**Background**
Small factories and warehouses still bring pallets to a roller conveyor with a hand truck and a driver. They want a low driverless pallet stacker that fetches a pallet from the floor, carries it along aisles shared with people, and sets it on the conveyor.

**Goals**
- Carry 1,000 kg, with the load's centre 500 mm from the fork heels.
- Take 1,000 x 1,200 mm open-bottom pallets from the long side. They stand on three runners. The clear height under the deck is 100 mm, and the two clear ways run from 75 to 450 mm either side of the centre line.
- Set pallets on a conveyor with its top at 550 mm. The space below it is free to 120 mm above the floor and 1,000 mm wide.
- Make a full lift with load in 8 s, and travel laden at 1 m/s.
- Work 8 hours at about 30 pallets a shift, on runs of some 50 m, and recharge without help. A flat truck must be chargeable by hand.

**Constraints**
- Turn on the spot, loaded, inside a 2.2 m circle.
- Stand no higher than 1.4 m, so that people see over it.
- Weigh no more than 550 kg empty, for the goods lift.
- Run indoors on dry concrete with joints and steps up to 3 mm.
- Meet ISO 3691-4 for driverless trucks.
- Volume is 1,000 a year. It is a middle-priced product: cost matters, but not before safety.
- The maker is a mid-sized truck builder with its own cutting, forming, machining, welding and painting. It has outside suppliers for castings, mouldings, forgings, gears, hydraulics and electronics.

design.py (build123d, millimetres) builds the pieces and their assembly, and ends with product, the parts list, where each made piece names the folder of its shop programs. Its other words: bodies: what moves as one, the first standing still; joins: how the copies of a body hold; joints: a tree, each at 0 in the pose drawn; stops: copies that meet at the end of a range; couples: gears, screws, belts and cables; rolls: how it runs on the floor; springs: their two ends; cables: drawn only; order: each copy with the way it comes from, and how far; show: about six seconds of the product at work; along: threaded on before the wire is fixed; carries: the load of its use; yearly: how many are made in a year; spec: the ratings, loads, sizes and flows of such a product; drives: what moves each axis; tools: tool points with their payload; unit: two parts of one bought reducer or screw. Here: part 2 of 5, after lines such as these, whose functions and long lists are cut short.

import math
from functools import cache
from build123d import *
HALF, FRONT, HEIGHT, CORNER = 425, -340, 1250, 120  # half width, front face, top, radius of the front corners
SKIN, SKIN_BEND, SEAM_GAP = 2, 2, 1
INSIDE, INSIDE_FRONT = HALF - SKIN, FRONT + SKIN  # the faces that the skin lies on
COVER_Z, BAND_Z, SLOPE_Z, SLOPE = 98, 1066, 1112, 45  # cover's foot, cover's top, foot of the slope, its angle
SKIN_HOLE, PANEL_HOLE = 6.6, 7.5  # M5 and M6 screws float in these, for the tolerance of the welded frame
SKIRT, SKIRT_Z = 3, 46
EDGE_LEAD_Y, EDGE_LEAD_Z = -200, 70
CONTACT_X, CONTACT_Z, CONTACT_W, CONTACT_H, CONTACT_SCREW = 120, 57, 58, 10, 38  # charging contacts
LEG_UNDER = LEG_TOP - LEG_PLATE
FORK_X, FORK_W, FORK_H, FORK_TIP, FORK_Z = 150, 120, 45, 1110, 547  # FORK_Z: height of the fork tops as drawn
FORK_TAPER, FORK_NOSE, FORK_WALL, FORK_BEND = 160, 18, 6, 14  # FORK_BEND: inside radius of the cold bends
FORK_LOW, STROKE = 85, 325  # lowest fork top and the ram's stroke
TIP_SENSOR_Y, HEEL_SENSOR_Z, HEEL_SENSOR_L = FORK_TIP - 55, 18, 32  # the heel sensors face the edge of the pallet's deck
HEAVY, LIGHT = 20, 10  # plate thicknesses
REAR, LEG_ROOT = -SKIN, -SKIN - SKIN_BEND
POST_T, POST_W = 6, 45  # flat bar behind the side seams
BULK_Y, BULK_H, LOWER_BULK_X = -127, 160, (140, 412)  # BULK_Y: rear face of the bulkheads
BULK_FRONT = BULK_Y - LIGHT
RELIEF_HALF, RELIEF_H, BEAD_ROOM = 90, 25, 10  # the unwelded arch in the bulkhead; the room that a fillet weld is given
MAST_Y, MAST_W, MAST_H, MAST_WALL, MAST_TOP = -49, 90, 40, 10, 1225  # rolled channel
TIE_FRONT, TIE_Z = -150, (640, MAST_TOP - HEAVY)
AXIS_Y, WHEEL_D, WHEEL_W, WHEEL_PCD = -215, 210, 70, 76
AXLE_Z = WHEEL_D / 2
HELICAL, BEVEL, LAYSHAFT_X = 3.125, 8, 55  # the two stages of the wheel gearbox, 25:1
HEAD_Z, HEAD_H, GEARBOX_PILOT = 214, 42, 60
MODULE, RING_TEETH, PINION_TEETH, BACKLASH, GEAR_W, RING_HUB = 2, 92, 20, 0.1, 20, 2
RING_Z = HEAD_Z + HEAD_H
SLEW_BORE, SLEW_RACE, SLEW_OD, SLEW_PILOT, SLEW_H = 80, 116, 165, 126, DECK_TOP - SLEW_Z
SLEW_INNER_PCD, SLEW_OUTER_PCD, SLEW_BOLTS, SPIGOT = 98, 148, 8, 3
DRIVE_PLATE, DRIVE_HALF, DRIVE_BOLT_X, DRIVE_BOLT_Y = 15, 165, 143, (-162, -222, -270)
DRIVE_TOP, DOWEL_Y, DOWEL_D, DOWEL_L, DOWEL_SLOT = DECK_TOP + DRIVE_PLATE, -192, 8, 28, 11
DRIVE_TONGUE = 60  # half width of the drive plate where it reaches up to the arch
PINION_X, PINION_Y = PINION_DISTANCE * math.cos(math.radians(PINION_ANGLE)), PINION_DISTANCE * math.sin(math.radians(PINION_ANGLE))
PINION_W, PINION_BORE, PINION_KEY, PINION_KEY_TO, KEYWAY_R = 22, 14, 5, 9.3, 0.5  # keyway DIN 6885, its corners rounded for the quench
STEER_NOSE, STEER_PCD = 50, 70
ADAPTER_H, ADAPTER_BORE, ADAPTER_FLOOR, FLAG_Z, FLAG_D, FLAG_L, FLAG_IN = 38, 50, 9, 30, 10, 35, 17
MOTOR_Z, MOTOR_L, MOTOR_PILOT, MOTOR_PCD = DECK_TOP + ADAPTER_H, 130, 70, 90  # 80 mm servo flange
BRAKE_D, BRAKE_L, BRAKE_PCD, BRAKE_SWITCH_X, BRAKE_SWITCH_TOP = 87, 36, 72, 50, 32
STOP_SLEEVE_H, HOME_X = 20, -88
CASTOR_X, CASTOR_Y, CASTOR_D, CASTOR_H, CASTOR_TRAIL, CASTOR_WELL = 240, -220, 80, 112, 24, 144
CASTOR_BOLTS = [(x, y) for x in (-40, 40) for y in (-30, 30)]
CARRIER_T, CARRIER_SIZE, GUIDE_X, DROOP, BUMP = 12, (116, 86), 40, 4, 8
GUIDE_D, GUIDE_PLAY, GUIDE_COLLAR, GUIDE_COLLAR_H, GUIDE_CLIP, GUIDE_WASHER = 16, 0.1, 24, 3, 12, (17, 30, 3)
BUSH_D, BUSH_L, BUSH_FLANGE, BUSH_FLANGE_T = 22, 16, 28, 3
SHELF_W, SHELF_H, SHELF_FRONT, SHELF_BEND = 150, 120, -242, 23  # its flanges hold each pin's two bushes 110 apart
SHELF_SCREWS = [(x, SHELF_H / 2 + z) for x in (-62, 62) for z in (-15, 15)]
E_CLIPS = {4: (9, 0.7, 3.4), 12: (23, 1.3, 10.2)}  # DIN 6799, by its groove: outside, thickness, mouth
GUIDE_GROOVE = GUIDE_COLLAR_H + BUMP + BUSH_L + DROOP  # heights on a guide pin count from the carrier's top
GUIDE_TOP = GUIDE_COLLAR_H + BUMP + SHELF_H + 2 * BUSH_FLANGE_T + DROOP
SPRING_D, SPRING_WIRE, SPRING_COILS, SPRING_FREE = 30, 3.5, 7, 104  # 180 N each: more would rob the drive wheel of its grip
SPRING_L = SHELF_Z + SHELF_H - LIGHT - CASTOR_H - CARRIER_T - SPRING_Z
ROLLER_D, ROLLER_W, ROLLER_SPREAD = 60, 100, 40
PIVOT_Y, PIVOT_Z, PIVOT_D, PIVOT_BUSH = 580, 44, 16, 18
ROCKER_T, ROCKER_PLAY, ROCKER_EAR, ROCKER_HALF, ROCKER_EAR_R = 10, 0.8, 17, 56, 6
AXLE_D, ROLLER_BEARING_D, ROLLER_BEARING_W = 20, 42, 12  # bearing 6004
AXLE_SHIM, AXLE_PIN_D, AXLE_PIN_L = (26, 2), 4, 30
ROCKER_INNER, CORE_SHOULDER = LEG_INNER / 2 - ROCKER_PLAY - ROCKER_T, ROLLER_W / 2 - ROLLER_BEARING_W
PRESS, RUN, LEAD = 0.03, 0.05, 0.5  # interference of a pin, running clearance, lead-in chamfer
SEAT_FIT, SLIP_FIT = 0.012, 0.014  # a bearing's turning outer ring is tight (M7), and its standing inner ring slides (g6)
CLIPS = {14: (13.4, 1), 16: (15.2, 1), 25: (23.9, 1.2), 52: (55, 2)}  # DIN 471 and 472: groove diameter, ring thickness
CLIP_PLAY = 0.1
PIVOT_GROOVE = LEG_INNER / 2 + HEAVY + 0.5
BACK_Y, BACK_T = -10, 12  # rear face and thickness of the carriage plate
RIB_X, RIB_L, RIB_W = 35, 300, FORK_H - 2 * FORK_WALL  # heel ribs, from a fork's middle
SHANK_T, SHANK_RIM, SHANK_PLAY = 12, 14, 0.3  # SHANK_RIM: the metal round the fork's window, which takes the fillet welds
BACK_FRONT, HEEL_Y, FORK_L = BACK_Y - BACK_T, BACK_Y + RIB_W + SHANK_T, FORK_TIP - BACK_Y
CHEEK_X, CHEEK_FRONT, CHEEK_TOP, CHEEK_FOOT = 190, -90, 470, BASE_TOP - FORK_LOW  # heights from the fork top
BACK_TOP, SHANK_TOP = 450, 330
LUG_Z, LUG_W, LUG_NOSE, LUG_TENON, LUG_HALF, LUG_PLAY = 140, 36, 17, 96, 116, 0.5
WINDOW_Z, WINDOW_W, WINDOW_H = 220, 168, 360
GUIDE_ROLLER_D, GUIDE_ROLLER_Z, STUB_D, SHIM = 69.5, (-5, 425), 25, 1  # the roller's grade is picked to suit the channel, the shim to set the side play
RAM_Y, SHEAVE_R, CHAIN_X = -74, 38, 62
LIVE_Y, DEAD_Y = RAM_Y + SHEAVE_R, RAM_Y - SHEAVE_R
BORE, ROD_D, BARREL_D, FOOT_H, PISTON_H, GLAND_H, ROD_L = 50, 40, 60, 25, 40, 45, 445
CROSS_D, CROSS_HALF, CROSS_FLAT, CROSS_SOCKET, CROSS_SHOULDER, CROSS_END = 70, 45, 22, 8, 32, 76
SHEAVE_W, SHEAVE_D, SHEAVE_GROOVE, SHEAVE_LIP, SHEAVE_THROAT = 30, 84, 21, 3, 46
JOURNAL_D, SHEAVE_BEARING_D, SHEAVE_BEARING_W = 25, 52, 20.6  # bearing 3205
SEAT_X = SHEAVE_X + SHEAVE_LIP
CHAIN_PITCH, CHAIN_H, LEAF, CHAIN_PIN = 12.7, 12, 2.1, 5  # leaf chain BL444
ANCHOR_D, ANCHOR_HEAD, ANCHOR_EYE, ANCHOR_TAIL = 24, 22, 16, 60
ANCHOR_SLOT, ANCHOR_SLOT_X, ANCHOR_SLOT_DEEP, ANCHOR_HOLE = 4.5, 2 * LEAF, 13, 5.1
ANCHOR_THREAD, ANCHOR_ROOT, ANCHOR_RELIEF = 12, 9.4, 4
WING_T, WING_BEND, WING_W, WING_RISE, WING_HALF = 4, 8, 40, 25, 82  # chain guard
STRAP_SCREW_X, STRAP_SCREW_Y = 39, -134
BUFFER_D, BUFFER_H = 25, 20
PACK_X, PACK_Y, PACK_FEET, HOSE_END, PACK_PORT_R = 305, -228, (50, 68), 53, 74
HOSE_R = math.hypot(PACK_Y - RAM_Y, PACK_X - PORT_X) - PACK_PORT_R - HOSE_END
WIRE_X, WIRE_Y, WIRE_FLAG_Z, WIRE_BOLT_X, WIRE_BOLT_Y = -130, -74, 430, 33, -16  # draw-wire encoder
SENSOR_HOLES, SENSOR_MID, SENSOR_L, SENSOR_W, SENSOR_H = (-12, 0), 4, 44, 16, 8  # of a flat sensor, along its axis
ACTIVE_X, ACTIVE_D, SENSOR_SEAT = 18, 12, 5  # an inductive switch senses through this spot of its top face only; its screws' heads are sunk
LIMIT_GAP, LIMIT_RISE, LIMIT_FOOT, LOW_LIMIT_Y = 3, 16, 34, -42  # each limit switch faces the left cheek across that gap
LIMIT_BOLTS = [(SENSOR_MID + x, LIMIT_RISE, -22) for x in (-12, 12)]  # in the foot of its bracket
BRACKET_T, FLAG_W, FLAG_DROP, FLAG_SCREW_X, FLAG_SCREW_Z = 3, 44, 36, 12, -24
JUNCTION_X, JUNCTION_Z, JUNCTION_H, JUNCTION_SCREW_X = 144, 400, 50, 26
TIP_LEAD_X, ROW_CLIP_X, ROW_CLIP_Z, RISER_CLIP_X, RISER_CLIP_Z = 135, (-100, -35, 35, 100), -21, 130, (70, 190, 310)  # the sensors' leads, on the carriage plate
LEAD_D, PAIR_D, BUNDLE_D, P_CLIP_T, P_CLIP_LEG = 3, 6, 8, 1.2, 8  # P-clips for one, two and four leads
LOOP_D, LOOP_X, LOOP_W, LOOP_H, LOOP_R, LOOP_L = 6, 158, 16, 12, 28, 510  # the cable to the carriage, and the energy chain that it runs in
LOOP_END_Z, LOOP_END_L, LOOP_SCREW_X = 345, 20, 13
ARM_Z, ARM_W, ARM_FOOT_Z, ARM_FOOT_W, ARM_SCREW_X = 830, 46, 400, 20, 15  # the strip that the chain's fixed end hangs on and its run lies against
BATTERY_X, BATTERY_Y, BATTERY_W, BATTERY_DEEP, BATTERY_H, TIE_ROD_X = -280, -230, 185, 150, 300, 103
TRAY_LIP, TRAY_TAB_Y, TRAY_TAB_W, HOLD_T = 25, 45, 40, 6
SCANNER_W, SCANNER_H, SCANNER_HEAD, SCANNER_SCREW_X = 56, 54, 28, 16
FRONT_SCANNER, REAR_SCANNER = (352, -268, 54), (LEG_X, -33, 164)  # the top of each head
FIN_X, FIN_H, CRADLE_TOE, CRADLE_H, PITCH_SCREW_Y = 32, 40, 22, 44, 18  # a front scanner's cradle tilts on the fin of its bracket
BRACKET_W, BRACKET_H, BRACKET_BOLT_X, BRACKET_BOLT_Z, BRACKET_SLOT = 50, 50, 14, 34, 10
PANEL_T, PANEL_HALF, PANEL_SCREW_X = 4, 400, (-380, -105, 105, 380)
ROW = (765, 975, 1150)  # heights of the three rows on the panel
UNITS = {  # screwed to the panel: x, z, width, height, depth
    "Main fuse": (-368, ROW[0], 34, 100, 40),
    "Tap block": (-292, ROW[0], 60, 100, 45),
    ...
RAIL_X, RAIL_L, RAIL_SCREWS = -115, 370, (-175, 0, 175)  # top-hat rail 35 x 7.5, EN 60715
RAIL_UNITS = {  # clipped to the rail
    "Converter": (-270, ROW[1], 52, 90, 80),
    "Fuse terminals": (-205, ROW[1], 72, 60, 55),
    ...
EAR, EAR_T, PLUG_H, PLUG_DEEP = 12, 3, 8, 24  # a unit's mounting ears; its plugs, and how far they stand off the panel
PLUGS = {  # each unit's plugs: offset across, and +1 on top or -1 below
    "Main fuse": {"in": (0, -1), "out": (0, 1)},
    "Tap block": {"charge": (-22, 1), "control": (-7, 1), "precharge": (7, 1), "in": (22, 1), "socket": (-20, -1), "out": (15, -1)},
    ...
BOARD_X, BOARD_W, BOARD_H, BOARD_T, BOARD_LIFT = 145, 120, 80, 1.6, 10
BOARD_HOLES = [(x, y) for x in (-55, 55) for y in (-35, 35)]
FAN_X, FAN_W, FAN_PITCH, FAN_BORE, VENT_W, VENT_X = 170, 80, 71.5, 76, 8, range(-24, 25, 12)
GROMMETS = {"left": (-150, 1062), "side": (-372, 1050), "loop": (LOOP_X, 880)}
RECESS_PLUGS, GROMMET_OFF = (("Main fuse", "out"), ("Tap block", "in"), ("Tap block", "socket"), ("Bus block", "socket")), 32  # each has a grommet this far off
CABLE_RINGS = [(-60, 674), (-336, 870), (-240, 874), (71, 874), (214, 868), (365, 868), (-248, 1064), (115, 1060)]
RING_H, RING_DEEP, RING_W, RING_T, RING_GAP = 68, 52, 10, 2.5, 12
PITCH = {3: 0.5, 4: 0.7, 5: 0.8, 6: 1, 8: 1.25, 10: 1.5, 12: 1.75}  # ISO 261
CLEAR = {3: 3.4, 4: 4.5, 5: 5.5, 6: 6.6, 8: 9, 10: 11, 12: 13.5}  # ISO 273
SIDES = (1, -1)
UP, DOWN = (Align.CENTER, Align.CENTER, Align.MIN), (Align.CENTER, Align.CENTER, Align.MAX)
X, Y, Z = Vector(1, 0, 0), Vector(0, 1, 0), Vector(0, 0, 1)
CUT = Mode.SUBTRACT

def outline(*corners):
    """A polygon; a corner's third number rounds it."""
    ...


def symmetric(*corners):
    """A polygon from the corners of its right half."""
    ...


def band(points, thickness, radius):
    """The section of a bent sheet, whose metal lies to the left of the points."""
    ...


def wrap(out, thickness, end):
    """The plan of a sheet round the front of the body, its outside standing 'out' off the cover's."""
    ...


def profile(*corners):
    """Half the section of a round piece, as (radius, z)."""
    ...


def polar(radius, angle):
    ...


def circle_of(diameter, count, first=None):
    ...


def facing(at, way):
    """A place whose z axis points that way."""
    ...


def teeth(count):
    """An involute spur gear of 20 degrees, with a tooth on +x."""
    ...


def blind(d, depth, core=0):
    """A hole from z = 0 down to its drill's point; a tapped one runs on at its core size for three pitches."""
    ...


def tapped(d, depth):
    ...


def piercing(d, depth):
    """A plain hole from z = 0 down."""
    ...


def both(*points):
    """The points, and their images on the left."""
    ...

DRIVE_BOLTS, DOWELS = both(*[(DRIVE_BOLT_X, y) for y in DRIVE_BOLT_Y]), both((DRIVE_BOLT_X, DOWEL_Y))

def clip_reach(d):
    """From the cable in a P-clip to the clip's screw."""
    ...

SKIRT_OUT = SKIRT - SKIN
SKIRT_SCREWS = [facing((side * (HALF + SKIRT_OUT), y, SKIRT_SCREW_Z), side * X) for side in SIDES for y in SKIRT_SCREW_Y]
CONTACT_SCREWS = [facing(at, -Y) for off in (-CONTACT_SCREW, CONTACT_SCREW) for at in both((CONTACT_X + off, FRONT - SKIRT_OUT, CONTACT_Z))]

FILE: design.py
def make_skirt():
    with BuildPart() as skirt:
        with BuildSketch(Plane.XY.offset(SKIRT_Z)):
            add(wrap(SKIRT_OUT, SKIRT, LEG_ROOT - SEAM_GAP))
        extrude(amount=COVER_Z - SEAM_GAP - SKIRT_Z)
        with BuildSketch(Plane.XZ.offset(-INSIDE_FRONT)):
            with Locations(*both((CONTACT_X, CONTACT_Z))):
                SlotOverall(CONTACT_W + 4, CONTACT_H + 4)
        extrude(amount=SKIRT, mode=CUT)
        for d, places in ((SKIN_HOLE, SKIRT_SCREWS), (CLEAR[4], CONTACT_SCREWS), (7, [facing((HALF + SKIRT_OUT, EDGE_LEAD_Y, EDGE_LEAD_Z), X)])):
            with Locations(*places):
                add(piercing(d, SKIRT), mode=CUT)
    return skirt.part


# ================================================================ carriage, with heights from the fork tops
FORK_WAY_Z, LEAD_HOLE = -FORK_H / 2, 16  # the fork sensors' leads pass here
JUNCTION_SCREWS = [(JUNCTION_X + side * JUNCTION_SCREW_X, JUNCTION_Z) for side in SIDES]
FLAG_SCREWS = [(WIRE_X + side * FLAG_SCREW_X, WIRE_FLAG_Z + FLAG_SCREW_Z) for side in SIDES]
LOOP_SCREWS = both((LOOP_SCREW_X, LOOP_END_L / 2))  # from the mouth of an end link
CLIP_SCREWS = [(x, ROW_CLIP_Z + clip_reach(PAIR_D)) for x in ROW_CLIP_X] + [(RISER_CLIP_X - clip_reach(BUNDLE_D), z) for z in RISER_CLIP_Z]


def make_carriage_plate():
    with BuildPart() as plate:
        with BuildSketch():
            with Locations((0, -FORK_H)):
                Rectangle(2 * CHEEK_X, BACK_TOP + FORK_H, align=(Align.CENTER, Align.MIN))
            with Locations((0, WINDOW_Z)):  # the anchors' nuts and pins are reached through this window
                RectangleRounded(WINDOW_W, WINDOW_H, 25, mode=CUT)
            with Locations((0, LUG_Z + HEAVY)):  # the chain lug bears on the roofs of two notches
                Rectangle(2 * (LUG_TENON + LUG_PLAY), HEAVY + LUG_PLAY, align=(Align.CENTER, Align.MAX), mode=CUT)
            for d, places in ((LEAD_HOLE, both((TIP_LEAD_X, FORK_WAY_Z))), (26, both((FORK_X, HEEL_SENSOR_Z))), (4, JUNCTION_SCREWS), (5, FLAG_SCREWS)):
                with Locations(*places):
                    Circle(d / 2, mode=CUT)
        extrude(amount=BACK_T)
        with Locations(*[(x, z, BACK_T) for x, z in CLIP_SCREWS], *[(LOOP_X + x, LOOP_END_Z + z, BACK_T) for x, z in LOOP_SCREWS]):
            add(tapped(4, 7), mode=CUT)
    return plate.part


@cache
def make_cheek():
    """Drawn with y along x and z along y."""
    with BuildPart() as cheek:
        with BuildSketch():
            add(outline((CHEEK_FRONT, CHEEK_FOOT, 10), (BACK_Y, CHEEK_FOOT), (BACK_Y, CHEEK_TOP), (CHEEK_FRONT, CHEEK_TOP, 10)))
            with Locations(*[(MAST_Y, z) for z in GUIDE_ROLLER_Z]):
                Circle(STUB_D / 2, mode=CUT)
        extrude(amount=HEAVY)
    return cheek.part


@cache
def make_fork_shank():
    """The pallet stops on it. The fork passes through its window, lies on the sill, and is welded all round on both faces."""
    half, window = FORK_W / 2 + SHANK_RIM, FORK_W / 2 + SHANK_PLAY
    with BuildPart() as shank:
        with BuildSketch():
            add(symmetric((half, -FORK_H - SHANK_RIM, 8), (half, SHANK_TOP, 20)))
            add(symmetric((window, -FORK_H), (window, SHANK_PLAY, FORK_BEND + FORK_WALL)), mode=CUT)
            with Locations((0, HEEL_SENSOR_Z)):
                Circle(12 / 2, mode=CUT)  # M12 x 1 for the pallet sensor
        extrude(amount=SHANK_T)
    return shank.part


@cache
def make_heel_rib():
    """Two lie in each fork as webs, and two stand on it and box the shank to the carriage plate."""
    with BuildPart() as rib:
        with BuildSketch():
            Rectangle(RIB_L, RIB_W, align=(Align.MIN, Align.MIN))
        extrude(amount=LIGHT)
    return rib.part


def make_chain_lug():
    """A bar across the carriage plate's window, with an eye for each anchor. Only its ends are welded, so the nuts sit on bare, flat faces."""
    face, back, inner, outer = BACK_FRONT - LIVE_Y, BACK_Y - LIVE_Y, CHAIN_X - LUG_W / 2, CHAIN_X + LUG_W / 2
    with BuildPart() as lug:
        with BuildSketch():
            add(symmetric((inner, face, 5), (inner, -LUG_NOSE, 8), (outer, -LUG_NOSE, 8), (LUG_HALF, face - 8, 4), (LUG_HALF, face), (LUG_TENON, face), (LUG_TENON, back)))
            with Locations(*both((CHAIN_X, 0))):
                Circle(CLEAR[12] / 2, mode=CUT)
        extrude(amount=HEAVY)
    return lug.part


@cache
def make_fork():
    """An inverted channel from the carriage plate at y = 0, its top on z = 0."""
    half = FORK_W / 2
    with BuildPart() as fork:
        extrude(Plane.XZ * band([(half, -FORK_H), (half, 0), (-half, 0), (-half, -FORK_H)], FORK_WALL, FORK_BEND), FORK_L, dir=Y)
        extrude(Plane.YZ * outline((FORK_L - FORK_TAPER, -FORK_H), (FORK_L, -FORK_H), (FORK_L, -FORK_NOSE)), half, both=True, mode=CUT)
        with Locations(*[(0, TIP_SENSOR_Y - BACK_Y + y, 0) for y in SENSOR_HOLES]):
            add(piercing(3, FORK_WALL), mode=CUT)
    return fork.part


@cache
def make_fork_floor():
    """Closes the channel to a box."""
    with BuildPart() as floor:
        Box(FORK_W - 2 * FORK_WALL, FORK_L - FORK_TAPER, FORK_WALL, align=(Align.CENTER, Align.MIN, Align.MIN))
    return floor.part


@cache
def make_fork_nose():
    """Closes the tip, but for the sensor's beam."""
    half = FORK_W / 2 - FORK_WALL
    with BuildPart() as nose:
        with BuildSketch():
            add(symmetric((half, FORK_WALL - FORK_H), (half, 0, FORK_BEND - 0.1)))
            Rectangle(FORK_W, FORK_NOSE - FORK_WALL, align=(Align.CENTER, Align.MAX), mode=Mode.INTERSECT)
            SlotOverall(24, 14, mode=CUT)
        extrude(amount=FORK_WALL)
    return nose.part


def make_wire_flag():
    """The draw wire hooks into it."""
    with BuildPart() as flag:
        extrude(Plane.YZ * band([(0, -FLAG_DROP), (0, 0), (WIRE_Y - BACK_FRONT - 10, 0)], BRACKET_T, BRACKET_T), FLAG_W / 2, both=True)
        with Locations((0, WIRE_Y - BACK_FRONT, 0)):
            add(piercing(CLEAR[3], BRACKET_T), mode=CUT)
        with Locations(*[facing((x - WIRE_X, 0, z - WIRE_FLAG_Z), Y) for x, z in FLAG_SCREWS]):
            add(piercing(CLEAR[5], BRACKET_T), mode=CUT)
    return flag.part


# ================================================================ lift
def grooved(radius, d, start):
    """The four corners of a circlip groove that begins at start, for a profile."""
    floor, width = CLIPS[d][0] / 2, CLIPS[d][1] + CLIP_PLAY
    return [(radius, start), (floor, start), (floor, start + width), (radius, start + width)]


def mirrored(half):
    """The section of a piece with two like ends."""
    return [(r, -z) for r, z in reversed(half)] + half


def crosshead_section():
    r, big, shoulder = (JOURNAL_D - SLIP_FIT) / 2, CROSS_D / 2, CROSS_SHOULDER / 2
    journal = [(r, SEAT_X), *grooved(r, JOURNAL_D, SEAT_X + SHEAVE_BEARING_W), (r, CROSS_END - 1), (r - 1, CROSS_END), (0, CROSS_END)]
    return mirrored([(big, CROSS_HALF - 1), (big - 1, CROSS_HALF), (shoulder, CROSS_HALF), (shoulder, SEAT_X), *journal])


def make_crosshead():
    """Turned about z with a journal at each end; the rod's socket faces -x."""
    with BuildPart() as head:
        revolve(profile(*crosshead_section()), Axis.Z)
        Box(2 * CROSS_FLAT, CROSS_D + 2, 2 * CROSS_END, mode=Mode.INTERSECT)
        with Locations(facing((-CROSS_FLAT, 0, 0), -X)):
            add(piercing(ROD_D, CROSS_SOCKET), mode=CUT)
            add(piercing(CLEAR[12], 2 * CROSS_FLAT), mode=CUT)
    return head.part


def sheave_section():
    """Inside and outside; the bearing goes in from the outer face, up to the lip."""
    seat, rim, root, flange = (SHEAVE_BEARING_D - SEAT_FIT) / 2, SHEAVE_D / 2, SHEAVE_R - CHAIN_H / 2, (SHEAVE_W - SHEAVE_GROOVE) / 2
    inside = [(SHEAVE_THROAT / 2, 0), (SHEAVE_THROAT / 2, SHEAVE_LIP), (seat, SHEAVE_LIP), *grooved(seat, SHEAVE_BEARING_D, SHEAVE_LIP + SHEAVE_BEARING_W), (seat, SHEAVE_W - 1), (seat + 1, SHEAVE_W)]
    outside = [(rim - LEAD, 0), (rim, LEAD), (rim, flange), (root, flange), (root, SHEAVE_W - flange), (rim, SHEAVE_W - flange), (rim, SHEAVE_W - LEAD), (rim - LEAD, SHEAVE_W)]
    return inside, outside


@cache
def make_sheave():
    inside, outside = sheave_section()
    with BuildPart() as sheave:
        revolve(profile(*outside, *inside[::-1]), Axis.Z)
    return sheave.part


def make_chain_guard():
    """Screwed down with the crosshead; its wings keep a slack chain in the sheaves."""
    half = [(20, 0), (36, WING_RISE), (WING_HALF, WING_RISE)]
    with BuildPart() as guard:
        extrude(Plane.XZ * band([*[(-x, z) for x, z in reversed(half)], *half], WING_T, WING_BEND), WING_W / 2, both=True)
        with Locations((0, 0, WING_T)):
            add(piercing(CLEAR[12], WING_T), mode=CUT)
    return guard.part


def anchor_section():
    """An M12 stud below z = 0, with its relief, and a head above."""
    r, stud, root = ANCHOR_D / 2, ANCHOR_THREAD / 2, ANCHOR_ROOT / 2
    tail = [(0, -ANCHOR_TAIL), (root, -ANCHOR_TAIL), (stud, stud - root - ANCHOR_TAIL), (stud, -ANCHOR_RELIEF), (root, -ANCHOR_RELIEF), (root, 0)]
    return [*tail, (r, 0), (r, ANCHOR_HEAD - 1), (r - 1, ANCHOR_HEAD), (0, ANCHOR_HEAD)]


@cache
def make_chain_anchor():
    """Its head has two slots for the chain's inner leaves."""
    with BuildPart() as anchor:
        revolve(profile(*anchor_section()), Axis.Z)
        with Locations(*both((ANCHOR_SLOT_X, 0, ANCHOR_HEAD))):
            Box(ANCHOR_SLOT, ANCHOR_D, ANCHOR_SLOT_DEEP, align=DOWN, mode=CUT)
        with Locations(facing((ANCHOR_D / 2, 0, ANCHOR_EYE), X)):
            add(piercing(ANCHOR_HOLE, ANCHOR_D), mode=CUT)
    return anchor.part


def make_ram_strap():
    """Holds the barrel in the notch of the middle tie."""
    r, end = BARREL_D / 2 + 0.3, STRAP_SCREW_Y - RAM_Y - 10
    with BuildPart() as strap:
        with BuildSketch():
            add(symmetric((r + 16, end, 4), (r + 16, r + HOLD_T, r + 15.9)))
            Circle(r, mode=CUT)
            Rectangle(2 * r, -2 * end, align=(Align.CENTER, Align.MAX), mode=CUT)
            with Locations(*both((STRAP_SCREW_X, STRAP_SCREW_Y - RAM_Y))):
                Circle(CLEAR[6] / 2, mode=CUT)
        extrude(amount=HOLD_T)
    return strap.part


# ================================================================ steering
SLEW_INNER, SLEW_OUTER = circle_of(SLEW_INNER_PCD, SLEW_BOLTS), circle_of(SLEW_OUTER_PCD, SLEW_BOLTS)
STEER_BOLTS = [(PINION_X + x, PINION_Y + y) for x, y in circle_of(STEER_PCD, 4)]
PLATE_BOLTS, PLATE_DOWELS = ([(x, y - AXIS_Y) for x, y in places] for places in (DRIVE_BOLTS, DOWELS))
HOME_SCREWS = [(HOME_X + x, 0) for x in SENSOR_HOLES]
RING_OD, PINION_OD = MODULE * (RING_TEETH + 2), MODULE * (PINION_TEETH + 2)
MOTOR_BOLTS = circle_of(MOTOR_PCD, 4)
ADAPTER_D, COUNTERBORE, MOTOR_THREAD = SLEW_RACE - 2, 11, 13


def make_drive_plate():
    """Slewing ring and steering motor are located by two bores of one set-up; two dowels, one in a slot, keep the wheel's zero true to the frame."""
    tongue = BULK_FRONT - AXIS_Y
    rear = [(DRIVE_HALF, tongue - BEAD_ROOM, 8), (DRIVE_TONGUE + BEAD_ROOM, tongue - BEAD_ROOM, 10), (DRIVE_TONGUE, tongue, 10)]  # clear of the bulkhead's welds
    with BuildPart() as plate:
        with BuildSketch():
            add(symmetric((DRIVE_HALF, INSIDE_FRONT + POST_T - AXIS_Y, 30), *rear))
            holes = ((SLEW_PILOT, [(0, 0)]), (STEER_NOSE, [(PINION_X, PINION_Y)]), (CLEAR[6], SLEW_OUTER), (5, STEER_BOLTS), (3, HOME_SCREWS), (CLEAR[10], PLATE_BOLTS), (DOWEL_D + PRESS, PLATE_DOWELS[:1]))
            for d, places in holes:
                with Locations(*places):
                    Circle(d / 2, mode=CUT)
            with Locations(PLATE_DOWELS[1]):
                SlotOverall(DOWEL_SLOT, DOWEL_D + PRESS, mode=CUT)
        extrude(amount=DRIVE_PLATE)
    return plate.part


def ring_gear_section():
    """Its bore, and the hub and spigot that carry the slewing ring."""
    hub, bore, spigot, face = GEAR_W + RING_HUB, GEARBOX_PILOT / 2, (SLEW_BORE - RUN) / 2, SLEW_RACE / 2 - 1
    inside = [(bore + LEAD, 0), (bore, LEAD), (bore, hub + SPIGOT)]
    return inside, [(face, GEAR_W), (face, hub), (spigot, hub), (spigot, hub + SPIGOT - LEAD), (spigot - LEAD, hub + SPIGOT)]


def make_ring_gear():
    inside, outside = ring_gear_section()
    hub, top = GEAR_W + RING_HUB, GEAR_W + RING_HUB + SPIGOT
    with BuildPart() as gear:
        extrude(teeth(RING_TEETH), GEAR_W, dir=Z)
        revolve(profile((0, GEAR_W), *outside, (0, top)), Axis.Z)
        revolve(profile((0, 0), *inside, (0, top)), Axis.Z, mode=CUT)
        with Locations(*[(x, y, hub) for x, y in SLEW_INNER]):
            add(piercing(CLEAR[6], hub), mode=CUT)
    return gear.part


def make_pinion():
    with BuildPart() as pinion:
        with BuildSketch():
            add(teeth(PINION_TEETH))
            Circle(PINION_BORE / 2, mode=CUT)
            RectangleRounded(PINION_KEY_TO, PINION_KEY, KEYWAY_R, align=(Align.MIN, Align.CENTER), mode=CUT)
        extrude(amount=PINION_W)
    return pinion.part


def adapter_section():
    rim, bore, spigot, pilot = ADAPTER_D / 2, ADAPTER_BORE / 2, (SLEW_BORE - RUN) / 2, MOTOR_PILOT / 2
    inside = [(bore, -SPIGOT), (bore, ADAPTER_H - SPIGOT - 1), (pilot, ADAPTER_H - SPIGOT - 1), (pilot, ADAPTER_H - LEAD), (pilot + LEAD, ADAPTER_H)]
    return inside, [(spigot - LEAD, -SPIGOT), (spigot, LEAD - SPIGOT), (spigot, 0), (rim, 0), (rim, ADAPTER_H - LEAD), (rim - LEAD, ADAPTER_H)]


def make_motor_adapter():
    """Stands on the slewing ring's inner ring, and centres the traction motor over the gearbox."""
    inside, outside = adapter_section()
    with BuildPart() as adapter:
        revolve(profile(*outside, *inside[::-1]), Axis.Z)
        with Locations(*[(x, y, ADAPTER_H) for x, y in SLEW_INNER]):
            CounterBoreHole(CLEAR[6] / 2, COUNTERBORE / 2, ADAPTER_H - ADAPTER_FLOOR, ADAPTER_H)
        with Locations(*[(x, y, ADAPTER_H) for x, y in MOTOR_BOLTS]):
            add(tapped(5, MOTOR_THREAD), mode=CUT)
        with Locations(facing((-ADAPTER_D / 2, 0, FLAG_Z), -X)):
            add(blind(FLAG_D - PRESS, FLAG_IN + 1), mode=CUT)
    return adapter.part


# ================================================================ castor suspension and load rollers
@cache
def make_castor_shelf():
    """A channel about the castor's axis, screwed to the bulkhead; each guide pin runs in both its flanges."""
    tip, back = SHELF_FRONT - CASTOR_Y, BULK_FRONT - CASTOR_Y
    with BuildPart() as shelf:
        extrude(Plane.YZ * band([(tip, 0), (back, 0), (back, SHELF_H), (tip, SHELF_H)], LIGHT, SHELF_BEND), SHELF_W / 2, both=True)
        with Locations(*both((GUIDE_X, 0, SHELF_H))):
            add(piercing(BUSH_D, SHELF_H), mode=CUT)
        with Locations(*[facing((x, back, z), Y) for x, z in SHELF_SCREWS]):
            add(piercing(CLEAR[8], LIGHT), mode=CUT)
    return shelf.part


@cache
def make_castor_carrier():
    with BuildPart() as carrier:
        with BuildSketch():
            RectangleRounded(*CARRIER_SIZE, 8)
            with Locations(*both((GUIDE_X, 0))):
                Circle(GUIDE_D / 2, mode=CUT)
            with Locations(*CASTOR_BOLTS):
                Circle(8 / 2, mode=CUT)
        extrude(amount=CARRIER_T)
    return carrier.part


def guide_pin_section():
    tight, free, collar, floor = (GUIDE_D + PRESS) / 2, (GUIDE_D - GUIDE_PLAY) / 2, GUIDE_COLLAR / 2, GUIDE_CLIP / 2
    foot = [(0, -CARRIER_T), (tight - LEAD, -CARRIER_T), (tight, LEAD - CARRIER_T), (tight, 0), (collar, 0)]
    above = GUIDE_GROOVE + E_CLIPS[GUIDE_CLIP][1] + CLIP_PLAY
    groove = [(free, GUIDE_GROOVE), (floor, GUIDE_GROOVE), (floor, above), (free, above)]
    return [*foot, (collar, GUIDE_COLLAR_H), (free, GUIDE_COLLAR_H), *groove, (free, GUIDE_TOP - 1), (free - 1, GUIDE_TOP), (0, GUIDE_TOP)]


@cache
def make_guide_pin():
    """Pressed into the carrier below z = 0; its collar is the bump stop, and its clip, on which the spring stands, the droop stop."""
    with BuildPart() as pin:
        revolve(profile(*guide_pin_section()), Axis.Z)
    return pin.part


@cache
def make_castor_spring():
    with BuildPart() as spring:
        Cylinder(SPRING_D / 2, SPRING_L, align=UP)
        Cylinder(SPRING_D / 2 - SPRING_WIRE, SPRING_L, align=UP, mode=CUT)
    return spring.part


AXLE_DROP = PIVOT_Z - ROLLER_D / 2
ROCKER_FOOT, AXLE_PIN_Z = AXLE_DROP + 16, ROCKER_INNER + ROCKER_T / 2

EAR_X, EAR_Y = ROCKER_HALF - ROCKER_EAR_R, ROCKER_EAR - ROCKER_EAR_R
ROCK = math.degrees(math.asin((LEG_UNDER - PIVOT_Z - ROCKER_EAR_R) / math.hypot(EAR_X, EAR_Y)) - math.atan2(EAR_Y, EAR_X))


@cache
def make_rocker_plate():
    """About its pivot; its ears stop on the leg's top plate before the rollers can. A punch drives the axles' pins out from above."""
    with BuildPart() as plate:
        with BuildSketch():
            add(symmetric((ROCKER_HALF, -ROCKER_FOOT, 12), (ROCKER_HALF, ROCKER_EAR, ROCKER_EAR_R)))
            Circle(PIVOT_BUSH / 2, mode=CUT)
            with Locations(*both((ROLLER_SPREAD, -AXLE_DROP))):
                Circle(AXLE_D / 2, mode=CUT)
        extrude(amount=ROCKER_T)
        with Locations(*[facing(at, Y) for at in both((ROLLER_SPREAD, ROCKER_EAR, ROCKER_T / 2))]):
            add(piercing(AXLE_PIN_D, ROCKER_EAR + ROCKER_FOOT), mode=CUT)
    return plate.part


def roller_axle_section():
    r, end = (AXLE_D - SLIP_FIT) / 2, ROCKER_INNER + ROCKER_T
    return mirrored([(r, end - 1), (r - 1, end), (0, end)])


@cache
def make_roller_axle():
    """It slips through rocker plates and bearings, and a spring pin holds it at each end."""
    with BuildPart() as axle:
        revolve(profile(*roller_axle_section()), Axis.Z)
        with Locations(*[facing((0, AXLE_D / 2, side * AXLE_PIN_Z), Y) for side in SIDES]):
            add(piercing(AXLE_PIN_D, AXLE_D), mode=CUT)
    return axle.part


def rocker_pin_section():
    r, end = (PIVOT_D - RUN) / 2, PIVOT_GROOVE + 4
    return mirrored([*grooved(r, PIVOT_D, PIVOT_GROOVE), (r, end - 1), (r - 1, end), (0, end)])


@cache
def make_rocker_pin():
    with BuildPart() as pin:
        revolve(profile(*rocker_pin_section()), Axis.Z)
    return pin.part


# ================================================================ battery holder, brackets, panel and board
def make_battery_tray():
    """Its lips locate the battery on all four sides."""
    lips = lambda size: band([(-size / 2 - SKIN, TRAY_LIP), (-size / 2 - SKIN, 0), (size / 2 + SKIN, 0), (size / 2 + SKIN, TRAY_LIP)], SKIN, SKIN_BEND)
    with BuildPart() as tray:
        extrude(Plane.YZ * lips(BATTERY_DEEP + 1), BATTERY_W / 2 - 8, both=True)
        for side in SIDES:
            extrude(Plane.XZ.offset(side * TRAY_TAB_Y) * lips(BATTERY_W + 1), TRAY_TAB_W / 2, both=True)
        with BuildSketch():
            RectangleRounded(2 * TIE_ROD_X + 20, 40, 6)
            with Locations(*both((TIE_ROD_X, 0))):
                Circle(CLEAR[8] / 2, mode=CUT)
        extrude(amount=SKIN)
    return tray.part


def make_battery_bar():
    with BuildPart() as bar:
        with BuildSketch():
            SlotCenterToCenter(2 * TIE_ROD_X, 24)
            with Locations(*both((TIE_ROD_X, 0))):
                Circle(CLEAR[8] / 2, mode=CUT)
        extrude(amount=HOLD_T)
    return bar.part


@cache
def make_scanner_bracket():
    """Its leg is screwed to the bulkhead on y = 0, in slots that set height and roll; the cradle turns on the fin's hole and is locked in its slot, which sets the pitch.

    The left side takes it turned over.
    """
    axis, outside = FRONT_SCANNER[1] - BULK_FRONT, FIN_X + PANEL_T
    with BuildPart() as bracket:
        extrude(band([(outside, axis - SCANNER_W / 2), (outside, 0), (-BRACKET_W / 2, 0)], PANEL_T, PANEL_T), FIN_H / 2, dir=Z, both=True)
        with BuildSketch(Plane.XZ):
            with Locations(*both((BRACKET_BOLT_X, 0))):
                SlotOverall(BRACKET_SLOT, CLEAR[5], rotation=90)
        extrude(amount=PANEL_T, mode=CUT)
        with BuildSketch(Plane.YZ.offset(FIN_X)):
            with Locations((axis + PITCH_SCREW_Y, 0)):
                Circle(CLEAR[5] / 2)
            with Locations((axis - PITCH_SCREW_Y, 0)):
                SlotOverall(BRACKET_SLOT, CLEAR[5], rotation=90)
        extrude(amount=PANEL_T, mode=CUT)
    return bracket.part


@cache
def make_scanner_cradle():
    """A front scanner hangs under z = 0, turned toward either corner."""
    with BuildPart() as cradle:
        extrude(Plane.XZ * band([(-CRADLE_TOE, 0), (FIN_X, 0), (FIN_X, CRADLE_H)], PANEL_T, PANEL_T), SCANNER_W / 2, both=True)
        for d, places in ((CLEAR[4], circle_of(2 * SCANNER_SCREW_X, 4)), (14, [(0, 0)])):
            with Locations(*[(x, y, PANEL_T) for x, y in places]):
                add(piercing(d, PANEL_T), mode=CUT)
        with Locations(*[facing((FIN_X, side * PITCH_SCREW_Y, BRACKET_BOLT_Z), X) for side in SIDES]):
            add(piercing(5, PANEL_T), mode=CUT)
    return cradle.part


@cache
def make_rear_scanner_bracket():
    """Its leg is screwed to the bulkhead on y = 0, in slots that level the scan; the scanner hangs under z = 0."""
    reach = REAR_SCANNER[1] - BULK_Y
    with BuildPart() as bracket:
        extrude(Plane.YZ * band([(0, BRACKET_H), (0, 0), (reach + 16, 0)], PANEL_T, PANEL_T), BRACKET_W / 2, both=True)
        for d, places in ((CLEAR[4], both((SCANNER_SCREW_X, reach, PANEL_T))), (14, [(0, reach, PANEL_T)])):
            with Locations(*places):
                add(piercing(d, PANEL_T), mode=CUT)
        with BuildSketch(Plane.XZ):
            with Locations(*both((BRACKET_BOLT_X, BRACKET_BOLT_Z))):
                SlotOverall(BRACKET_SLOT, CLEAR[5], rotation=90)
        extrude(amount=-PANEL_T, mode=CUT)
    return bracket.part


def plug_tip(unit, plug, beyond=0):
    """The x and z of a plug's mouth, or of a point that far beyond it."""
    (x, z, _, h, _), (off, side) = {**UNITS, **RAIL_UNITS}[unit], PLUGS[unit][plug]
    return x + off, z + side * (h / 2 + PLUG_H + beyond)


def ear_holes(name):
    """Two screws hold a small unit, four a tall one."""
    _, _, w, h, _ = UNITS[name]
    return [(side * (w + EAR) / 2, y) for side in SIDES for y in ((-h / 2 + 8, h / 2 - 8) if h > 80 else (0,))]


UNIT_SCREWS = [(UNITS[name][0] + x, UNITS[name][1] + y) for name in UNITS for x, y in ear_holes(name)]
PANEL_SCREWS = [(x, z + HEAVY / 2) for x in PANEL_SCREW_X for z in TIE_Z]
FAN_SCREWS = [(FAN_X + x * FAN_PITCH / 2, ROW[2] + y * FAN_PITCH / 2) for x in SIDES for y in SIDES]
STANDOFFS = [(BOARD_X + x, ROW[1] + y) for x, y in BOARD_HOLES]
ARM_SCREWS = both((ARM_SCREW_X, TIE_Z[0] + HEAVY / 2))
PANEL_GROMMETS = [*GROMMETS.values(), *[plug_tip(*plug, GROMMET_OFF) for plug in RECESS_PLUGS]]


def make_panel():
    """Carries the electrics, and walls them off from the mast; drawn with z along y."""
    with BuildPart() as panel:
        with BuildSketch():
            add(symmetric((PANEL_HALF, TIE_Z[0], 8), (PANEL_HALF, MAST_TOP, 8)))
            holes = ((PANEL_HOLE, PANEL_SCREWS), (4, UNIT_SCREWS + FAN_SCREWS + CABLE_RINGS), (4, [(RAIL_X + x, ROW[1]) for x in RAIL_SCREWS]), (3, STANDOFFS), (20, PANEL_GROMMETS))
            for d, places in holes:
                with Locations(*places):
                    Circle(d / 2, mode=CUT)
            with Locations((FAN_X, ROW[2])):  # the fan blows into the mast through these slots
                for x in VENT_X:
                    with Locations((x, 0)):
                        SlotOverall(2 * math.sqrt((FAN_BORE / 2) ** 2 - x**2) - 4, VENT_W, rotation=90, mode=CUT)
        extrude(amount=PANEL_T)
    return panel.part


def make_loop_arm():
    """Screwed to the middle tie; it holds the energy chain's fixed end, and backs its standing run; drawn with z along y."""
    with BuildPart() as arm:
        with BuildSketch():
            add(symmetric((ARM_FOOT_W / 2, ARM_FOOT_Z, 5), (ARM_FOOT_W / 2, TIE_Z[0] - ARM_W, 10), (ARM_W / 2, TIE_Z[0], 10), (ARM_W / 2, ARM_Z + LOOP_END_L, 5)))
            for d, places in ((CLEAR[5], ARM_SCREWS), (4, [(x, ARM_Z + z) for x, z in LOOP_SCREWS])):
                with Locations(*places):
                    Circle(d / 2, mode=CUT)
        extrude(amount=PANEL_T)
    return arm.part


@cache
def make_limit_bracket():
    """The switch lies on z = 0 and looks away from it; slots in the foot set its gap."""
    with BuildPart() as bracket:
        extrude(Plane.YZ.offset(SENSOR_MID) * band([(LIMIT_RISE, -LIMIT_FOOT), (LIMIT_RISE, 0), (-SENSOR_W / 2, 0)], BRACKET_T, BRACKET_T), SENSOR_L / 2, both=True)
        with Locations(*[(x, 0) for x in SENSOR_HOLES]):
            add(piercing(3, BRACKET_T), mode=CUT)
        with BuildSketch(Plane.XZ.offset(-LIMIT_RISE)):
            with Locations(*[(x, z) for x, _, z in LIMIT_BOLTS]):
                SlotOverall(BRACKET_SLOT, CLEAR[4], rotation=90)
        extrude(amount=BRACKET_T, mode=CUT)
    return bracket.part


def make_interface_board():
    """Switches brake, lowering valve, charge contactor, lamps and fan, and reads seven sensors, as a node on the CAN bus."""
    with BuildPart() as board:
        with BuildSketch():
            Rectangle(BOARD_W, BOARD_H)
            with Locations(*BOARD_HOLES):
                Circle(3.2 / 2, mode=CUT)
        extrude(amount=BOARD_T)
    return board.part


# ================================================================ standard parts
CAP_HEADS = {3: (5.5, 2.5), 4: (7, 3), 5: (8.5, 4), 6: (10, 5), 8: (13, 6), 10: (16, 8), 12: (18, 10)}  # ISO 4762: head, key
BUTTON_HEADS = {4: (7.6, 2.2, 2.5), 5: (9.5, 2.75, 3), 6: (10.5, 3.3, 4)}  # ISO 7380: head, height, key
HEXAGONS = {8: (13, 6.8, 4), 12: (18, 10.8, 6)}  # ISO 4032 and 4035: spanner, height, thin height


def hexagon(spanner):
    with BuildSketch() as face:
        RegularPolygon(spanner / 2, 6, major_radius=False)
    return face.sketch


@cache
def make_cap_screw(d, length):
    head, key = CAP_HEADS[d]
    with BuildPart() as screw:
        revolve(profile((0, -length), (0.4 * d, -length), (d / 2, 0.1 * d - length), (d / 2, 0), (head / 2, 0), (head / 2, 0.9 * d), (head / 2 - 0.1 * d, d), (0, d)), Axis.Z)
        extrude(Pos(0, 0, d) * hexagon(key), -0.55 * d, mode=CUT)
    return screw.part


@cache
def make_button_screw(d, length):
    head, height, key = BUTTON_HEADS[d]
    with BuildPart() as screw:
        revolve(profile((0, -length), (0.4 * d, -length), (d / 2, 0.1 * d - length), (d / 2, 0), (head / 2, 0), (head / 2, 0.15 * height), (0.36 * head, 0.7 * height), (0.21 * head, height), (0, height)), Axis.Z)
        extrude(Pos(0, 0, height) * hexagon(key), -0.6 * height, mode=CUT)
    return screw.part


@cache
def make_hexagon_bolt(d, length):
    with BuildPart() as bolt:
        extrude(hexagon(HEXAGONS[d][0]), 0.625 * d)
        Cylinder(d / 2, length, align=DOWN)
    return bolt.part


@cache
def make_nut(d, thin=False):
    spanner, *heights = HEXAGONS[d]
    with BuildPart() as nut:
        extrude(hexagon(spanner), heights[thin])
        Cylinder(d / 2, heights[thin], align=UP, mode=CUT)
    return nut.part


@cache
def make_lock_nut():
    """ISO 7040 M8."""
    spanner, height, _ = HEXAGONS[8]
    with BuildPart() as nut:
        extrude(hexagon(spanner), height)
        with Locations((0, 0, height)):
            Cone(6.1, 5.2, 2.4, align=UP)
        Cylinder(8 / 2, 2 * height, align=UP, mode=CUT)
    return nut.part


def make_hardened_dowel():
    """ISO 8734; the end on z = 0 goes in first."""
    r = FLAG_D / 2
    with BuildPart() as pin:
        revolve(profile((0, 0), (r - LEAD, 0), (r, 2), (r, FLAG_L, 1), (0, FLAG_L)), Axis.Z)
    return pin.part


@cache
def make_ring(bore, outside, width):
    """Washers, bushes, sleeves and the rings of bearings; a pin, if it has no bore."""
    with BuildPart() as ring:
        revolve(profile((bore / 2, 0), (outside / 2, 0), (outside / 2, width), (bore / 2, width)), Axis.Z)
    return ring.part


@cache
def make_circlip(d):
    groove, thick = CLIPS[d]
    way, wide = (1, 0.1 * d + 0.7) if groove < d else (-1, 0.09 * d)
    with BuildPart() as clip:
        with BuildSketch():
            Circle(max(groove / 2, groove / 2 + way * wide))
            Circle(min(groove / 2, groove / 2 + way * wide), mode=CUT)
            Rectangle(0.17 * d, d, align=(Align.CENTER, Align.MAX), mode=CUT)
        extrude(amount=thick)
    return clip.part


@cache
def make_tie_rod():
    with BuildPart() as rod:
        Cylinder(8 / 2, BATTERY_H + 35, align=DOWN)
    return rod.part


@cache
def make_e_clip(groove):
    outside, thick, mouth = E_CLIPS[groove]
    with BuildPart() as clip:
        with BuildSketch():
            Circle(outside / 2)
            Circle(groove / 2, mode=CUT)
            Rectangle(mouth, outside, align=(Align.CENTER, Align.MIN), mode=CUT)
        extrude(amount=thick)
    return clip.part


@cache
def make_spring_pin():
    """ISO 8752, as it sits in its hole, from z = 0 down."""
    r, wall, taper = AXLE_PIN_D / 2, 0.8, 0.75
    with BuildPart() as pin:
        revolve(profile((r - wall, 0), (r - wall / 2, 0), (r, -taper), (r, taper - AXLE_PIN_L), (r - wall / 2, -AXLE_PIN_L), (r - wall, -AXLE_PIN_L)), Axis.Z)
        Box(0.48, AXLE_PIN_D, AXLE_PIN_L, align=(Align.CENTER, Align.MAX, Align.MAX), mode=CUT)
    return pin.part


@cache
def make_pull_dowel():
    """ISO 8735; the end on z = 0 goes in first, and the other has an M5 thread for the puller."""
    r = DOWEL_D / 2
    with BuildPart() as pin:
        revolve(profile((0, 0), (r - LEAD, 0), (r, 2), (r, DOWEL_L), (0, DOWEL_L)), Axis.Z)
        with Locations((0, 0, DOWEL_L)):
            add(blind(5 - PITCH[5], 12), mode=CUT)
    return pin.part


@cache
def make_guide_bush():
    """Its flange seats on z = 0."""
    bore, r, flange, end = GUIDE_D / 2, BUSH_D / 2, BUSH_FLANGE / 2, BUSH_FLANGE_T - BUSH_L
    with BuildPart() as bush:
        revolve(profile((bore, end), (r - LEAD, end), (r, end + LEAD), (r, 0), (flange, 0), (flange, BUSH_FLANGE_T), (bore + LEAD, BUSH_FLANGE_T), (bore, BUSH_FLANGE_T - LEAD)), Axis.Z)
    return bush.part


@cache
def make_key(width, length):
    """DIN 6885 A: the length lies along z, and the floor of the keyway on x = 0."""
    with BuildPart() as key:
        with BuildSketch(Plane.YZ):
            SlotOverall(length, width, rotation=90)
        extrude(amount=width)
    return key.part


@cache
def make_buffer():
    with BuildPart() as buffer:
        Cylinder(BUFFER_D / 2, BUFFER_H, align=UP)
        Cylinder(6 / 2, 10, align=DOWN)
        with Locations((0, 0, BUFFER_H)):
            add(piercing(6, 8), mode=CUT)
    return buffer.part


@cache
def make_grommet():
    """Its tapered lip is pushed through the sheet."""
    with BuildPart() as grommet:
        revolve(profile((7.5, -3), (9.5, -3), (11, 0), (10, 0), (10, PANEL_T), (13, PANEL_T), (13, PANEL_T + 2), (7.5, PANEL_T + 2)), Axis.Z)
    return grommet.part


@cache
def make_p_clip(d):
    """Its legs lie on z = 0, and the cable runs along y."""
    loop = d / 2 + P_CLIP_T
    with BuildPart() as clip:
        with BuildSketch(Plane.XZ):
            Rectangle(clip_reach(d) + 5, 2 * P_CLIP_T, align=(Align.MIN, Align.MIN))
            with Locations((0, loop)):
                Circle(loop)
                Circle(d / 2, mode=CUT)
        extrude(amount=5, both=True)
        with Locations((clip_reach(d), 0, 2 * P_CLIP_T)):
            add(piercing(4.4, 2 * P_CLIP_T), mode=CUT)
    return clip.part


@cache
def make_cable_ring():
    """Its back lies on z = 0; cables, and the key for its screw, go in through the gap at the front."""
    with BuildPart() as ring:
        with BuildSketch(Plane.YZ):
            with Locations((0, RING_DEEP / 2)):
                RectangleRounded(RING_H, RING_DEEP, 2 * RING_T)
                RectangleRounded(RING_H - 2 * RING_T, RING_DEEP - 2 * RING_T, RING_T, mode=CUT)
            with Locations((0, RING_DEEP)):
                Rectangle(RING_GAP, 4 * RING_T, mode=CUT)
        extrude(amount=RING_W / 2, both=True)
        with Locations((0, 0, RING_T)):
            add(piercing(CLEAR[4], RING_T), mode=CUT)
    return ring.part


@cache
def make_standoff():
    with BuildPart() as standoff:
        extrude(hexagon(5.5), BOARD_LIFT)
        Cylinder(3 / 2, 6, align=DOWN)
        with Locations((0, 0, BOARD_LIFT)):
            add(piercing(3, 6), mode=CUT)
    return standoff.part


# ================================================================ bought: the drive
GEAR_Z, GEAR_H = HEAD_Z + 7, 16
INPUT_R = LAYSHAFT_X / (1 + HELICAL)
MOTOR_KEY, BRAKE_KEY, STEER_KEY = (6, 25, 6, -19), (4, 14, 3, MOTOR_L + 9), (PINION_KEY, 18, 4, RING_Z + 10 - DRIVE_TOP)  # width, length, floor, middle


def key_place(key):
    return Pos(key[2], 0, key[3])


def make_gearbox_housing():
    """About the steering axis, with z from the floor; it hangs beside the wheel."""
    with BuildPart() as housing:
        with BuildSketch(Plane.XY.offset(HEAD_Z)):
            Circle(SLEW_RACE / 2)
            SlotCenterPoint((LAYSHAFT_X / 2, 0), (LAYSHAFT_X, 0), 98)
        extrude(amount=HEAD_H - 7)
        with Locations((0, 0, HEAD_Z)):
            Cylinder(SLEW_RACE / 2, HEAD_H, align=UP)
            Cylinder((GEARBOX_PILOT - RUN) / 2, HEAD_H + 10, align=UP)
        with BuildSketch(Plane.YZ.offset(WHEEL_W / 2 + 3)) as case:
            with Locations((0, AXLE_Z)):
                Circle(68)
                Rectangle(64, HEAD_Z - AXLE_Z + 1, align=(Align.CENTER, Align.MIN))
            fillet(case.vertices().filter_by_position(Axis.Y, AXLE_Z + 20, HEAD_Z - 10), 30)
        extrude(amount=52)
        fillet(housing.edges().filter_by_position(Axis.Z, 0, HEAD_Z - 5).group_by(Axis.X)[-1], 6)
        with Locations(Plane.YZ.offset(26) * Pos(0, AXLE_Z)):
            Cylinder(45, 13, align=UP)  # holds the wheel shaft's taper rollers and lip seal
            Cylinder(35 / 2 + RUN, 20, align=UP, mode=CUT)
        with Locations(Plane.YZ.offset(43) * Pos(0, AXLE_Z)):
            Cylinder(63, 41, align=UP, mode=CUT)
        for x, gear, foot, length in ((0, INPUT_R, GEAR_Z, 60), (LAYSHAFT_X, LAYSHAFT_X - INPUT_R, AXLE_Z + 55, 70)):
            with Locations((x, 0, GEAR_Z - RUN)):
                Cylinder(gear + 1.5, GEAR_H + 2 * RUN, align=UP, mode=CUT)
            with Locations((x, 0, foot)):
                Cylinder(10 + RUN, length, align=UP, mode=CUT)
        with Locations(*[(x, y, RING_Z) for x, y in SLEW_INNER]):
            add(piercing(6, 15), mode=CUT)
    return housing.part


def make_gearbox_input():
    top = MOTOR_Z - 5
    with BuildPart() as shaft:
        revolve(profile((0, GEAR_Z), (INPUT_R - 0.3, GEAR_Z), (INPUT_R - 0.3, GEAR_Z + GEAR_H), (10, GEAR_Z + GEAR_H), (10, top - 40), (16, top - 40), (16, top), (9.5, top), (9.5, top - 32), (0, top - 32)), Axis.Z)
        with Locations((0, 0, top)):
            Box(12.3, MOTOR_KEY[0], 32, align=(Align.MIN, Align.CENTER, Align.MAX), mode=CUT)
    return shaft.part


def make_gearbox_layshaft():
    wheel = LAYSHAFT_X - INPUT_R - 0.3
    with BuildPart() as shaft:
        revolve(profile((0, AXLE_Z + 38), (6, AXLE_Z + 38), (10, AXLE_Z + 58), (10, GEAR_Z), (wheel, GEAR_Z), (wheel, GEAR_Z + GEAR_H), (0, GEAR_Z + GEAR_H)), Axis.Z)
    return shaft.part


def make_gearbox_output():
    """Wheel flange, shaft and crown wheel, about z from the wheel's middle."""
    with BuildPart() as shaft:
        revolve(profile((0, 0), (20, 0), (20, 10), (50, 10), (50, 25), (25, 25), (25, 26 - RUN), (17.5, 26 - RUN), (17.5, 43 + RUN), (25, 43 + RUN), (25, 50), (17.5, 50), (17.5, 70), (38, 70), (38, 62.5), (58, 66), (61, 72), (61, 80), (0, 80)), Axis.Z)
        with Locations(*[(x, y, 25) for x, y in circle_of(WHEEL_PCD, 5)]):
            add(piercing(10, 15), mode=CUT)
    return shaft.part


def make_wheel_centre():
    half, rim = WHEEL_W / 2, WHEEL_D / 2 - 20
    with BuildPart() as centre:
        revolve(profile((20 + RUN / 2, -2), (rim - 10, -2, 5), (rim - 7, -half), (rim, -half), (rim, half), (rim - 7, half), (rim - 10, 10, 5), (20 + RUN / 2, 10)), Axis.Z)
        with Locations(*[(x, y, 10) for x, y in circle_of(WHEEL_PCD, 5)]):
            add(piercing(CLEAR[10], 12), mode=CUT)
    return centre.part


@cache
def make_tyre(d, width, thick):
    bond = d / 2 - thick + RUN / 2
    with BuildPart() as tyre:
        revolve(profile((bond, -width / 2), (d / 2, -width / 2, thick / 3), (d / 2, width / 2, thick / 3), (bond, width / 2)), Axis.Z)
    return tyre.part


def make_slewing_inner():
    race, middle = SLEW_RACE / 2, SLEW_H / 2
    with BuildPart() as ring:
        revolve(profile((SLEW_BORE / 2, 0), (race, 0), (race, middle - 4), (race + 4, middle), (race, middle + 4), (race, SLEW_H), (SLEW_BORE / 2, SLEW_H)), Axis.Z)
        with Locations(*[(x, y, SLEW_H) for x, y in SLEW_INNER]):
            add(piercing(CLEAR[6], SLEW_H), mode=CUT)
    return ring.part


def make_slewing_outer():
    race, middle, pilot = SLEW_RACE / 2 + RUN, SLEW_H / 2, (SLEW_PILOT - RUN) / 2
    with BuildPart() as ring:
        revolve(profile((race, 1), (SLEW_OD / 2, 1), (SLEW_OD / 2, SLEW_H), (pilot, SLEW_H), (pilot, SLEW_H + SPIGOT), (race, SLEW_H + SPIGOT), (race, middle + 4), (race + 4, middle), (race, middle - 4)), Axis.Z)
        with Locations(*[(x, y, SLEW_H) for x, y in SLEW_OUTER]):
            add(piercing(6, SLEW_H), mode=CUT)
    return ring.part


def make_traction_stator():
    """The flange's face lies on z = 0; the brake bolts to the steel end shield."""
    with BuildPart() as motor:
        with BuildSketch():
            RectangleRounded(80, 80, 8)
            with Locations(*MOTOR_BOLTS):
                Circle(CLEAR[5] / 2, mode=CUT)
        extrude(amount=10)
        Cylinder(40, MOTOR_L, align=UP)
        Cylinder((MOTOR_PILOT - RUN) / 2, SPIGOT, align=DOWN)
        with Locations((-48, 0, MOTOR_L - 30)):
            Box(22, 34, 30)  # plug
        revolve(profile((0, -SPIGOT), (10 + RUN, -SPIGOT), (10 + RUN, 19), (22.5, 19), (22.5, MOTOR_L - 19), (5.5 + RUN, MOTOR_L - 19), (5.5 + RUN, MOTOR_L), (0, MOTOR_L)), Axis.Z, mode=CUT)
        with Locations(*[(x, y, MOTOR_L) for x, y in circle_of(BRAKE_PCD, 3, 0)]):
            add(piercing(4, 12), mode=CUT)
    return motor.part


def make_traction_rotor():
    tail = MOTOR_L + BRAKE_L
    with BuildPart() as rotor:
        revolve(profile((0, -35), (9.5, -35), (9.5, -4), (10, -4), (10, 20), (22, 20), (22, MOTOR_L - 20), (5.5, MOTOR_L - 20), (5.5, tail), (4, tail), (4, tail + 16), (0, tail + 16)), Axis.Z)
        for key in (MOTOR_KEY, BRAKE_KEY):
            with Locations(key_place(key)):
                add(make_key(*key[:2]), mode=CUT)
    return rotor.part


def make_brake_body():
    """Coil, springs and armature plate, on three sleeves round the friction disc; its lever frees the wheel of a dead truck only while it is held, and springs back."""
    with BuildPart() as brake:
        revolve(profile((12.5, 6), (BRAKE_D / 2 - 0.5, 6), (BRAKE_D / 2 - 0.5, 11), (BRAKE_D / 2, 11), (BRAKE_D / 2, BRAKE_L - 1), (BRAKE_D / 2 - 1, BRAKE_L), (12.5, BRAKE_L)), Axis.Z)
        with Locations(*circle_of(BRAKE_PCD, 3, 0)):
            Cylinder(4, 7, align=UP)
            Cylinder(4.3 / 2, BRAKE_L, align=UP, mode=CUT)
        with BuildSketch(Plane.XY.offset(20)):
            Circle(BRAKE_D / 2 + 2.5)
            Circle(BRAKE_D / 2 - 1, mode=CUT)
            Rectangle(2 * BRAKE_D, BRAKE_D, align=(Align.CENTER, Align.MAX), mode=Mode.INTERSECT)
        extrude(amount=10)
        with Locations((0, -BRAKE_D / 2 - 5, 20)):
            Cylinder(4, 55, align=UP)
            with Locations((0, 0, 55)):
                Cylinder(8, 20, align=UP)
        with Locations((BRAKE_SWITCH_X, 0, BRAKE_SWITCH_TOP)):
            Box(16, 16, 18, align=DOWN)  # the monitoring contact follows the armature plate
    return brake.part


def make_brake_disc():
    with BuildPart() as disc:
        revolve(profile((5.5, 0), (31, 0), (31, 6), (12, 6), (12, 18), (5.5, 18)), Axis.Z)
        Box(7.3, BRAKE_KEY[0], 18, align=(Align.MIN, Align.CENTER, Align.MIN), mode=CUT)
    return disc.part


def make_encoder_case():
    with BuildPart() as case:
        with BuildSketch():  # its spring arms lie under the brake's screws
            Circle(21)
            for angle in (0, 120, 240):
                SlotCenterPoint(polar(BRAKE_PCD / 4, angle), polar(BRAKE_PCD / 2, angle), 11)
            with Locations(*circle_of(BRAKE_PCD, 3, 0)):
                Circle(4.3 / 2, mode=CUT)
        extrude(amount=1)
        Cylinder(21, 28, align=UP)
        Cylinder(7 + RUN, 20, align=UP, mode=CUT)
    return case.part


def make_steering_case():
    """Planetary reducer and servo; the flange lies on z = 0 and the bearing nose points down."""
    with BuildPart() as case:
        with BuildSketch():
            RectangleRounded(62, 62, 6)
            with Locations(*circle_of(STEER_PCD, 4)):
                Circle(CLEAR[5] / 2, mode=CUT)
        extrude(amount=10)
        Cylinder(30, 70, align=UP)
        Cylinder((STEER_NOSE - RUN) / 2, 32, align=DOWN)
        with BuildSketch(Plane.XY.offset(70)) as servo:
            Rectangle(60, 60)
            chamfer(servo.vertices(), 18)
        extrude(amount=105)
        with Locations((0, 0, 175)):
            Cylinder(27, 25, align=UP)  # absolute encoder
            Cylinder(8, 37, align=UP)  # its plug
        with Locations((37, 0, 160)):
            Box(16, 22, 24)  # plug
        with Locations((0, 0, -32)):
            Cylinder(10 + RUN, 70, align=UP, mode=CUT)
    return case.part


PINION_Z = RING_Z - (PINION_W - GEAR_W) / 2


def make_steering_shaft():
    r, foot = PINION_BORE / 2, PINION_Z - DRIVE_TOP
    with BuildPart() as shaft:
        revolve(profile((0, foot - 3), (r, foot - 3), *grooved(r, PINION_BORE, foot - CLIPS[PINION_BORE][1] - CLIP_PLAY), (r, foot + PINION_W), (10, foot + PINION_W), (10, 37), (0, 37)), Axis.Z)
        with Locations(key_place(STEER_KEY)):
            add(make_key(*STEER_KEY[:2]), mode=CUT)
    return shaft.part


@cache
def make_flat_sensor():
    """A light sensor that looks out of its +x end; its lead leaves at the other."""
    with BuildPart() as sensor:
        with BuildSketch():
            with Locations((SENSOR_MID, 0)):
                RectangleRounded(SENSOR_L, SENSOR_W, 2)
            with Locations(*[(x, 0) for x in SENSOR_HOLES]):
                Circle(3.2 / 2, mode=CUT)
        extrude(amount=SENSOR_H)
    return sensor.part


@cache
def make_proximity_switch():
    """In the same case. It is shielded, so it may lie on steel; a groove rings its one active face."""
    with BuildPart() as switch:
        add(make_flat_sensor())
        with Locations(*[(x, 0, SENSOR_H) for x in SENSOR_HOLES]):
            add(piercing(6, SENSOR_H - SENSOR_SEAT), mode=CUT)
        with Locations((ACTIVE_X, 0, SENSOR_H - 0.5)):
            add(make_ring(ACTIVE_D, ACTIVE_D + 1, 0.5), mode=CUT)
    return switch.part


# ================================================================ bought: hydraulics and chains
BARREL_H = FOOT_H + PISTON_H + STROKE + GLAND_H
HOSE_THREAD, FERRULE = 16.66, 28  # G 3/8
HOSE_ENDS = [Location(), facing((HOSE_R + HOSE_END, 0, HOSE_R + HOSE_END), -X)]
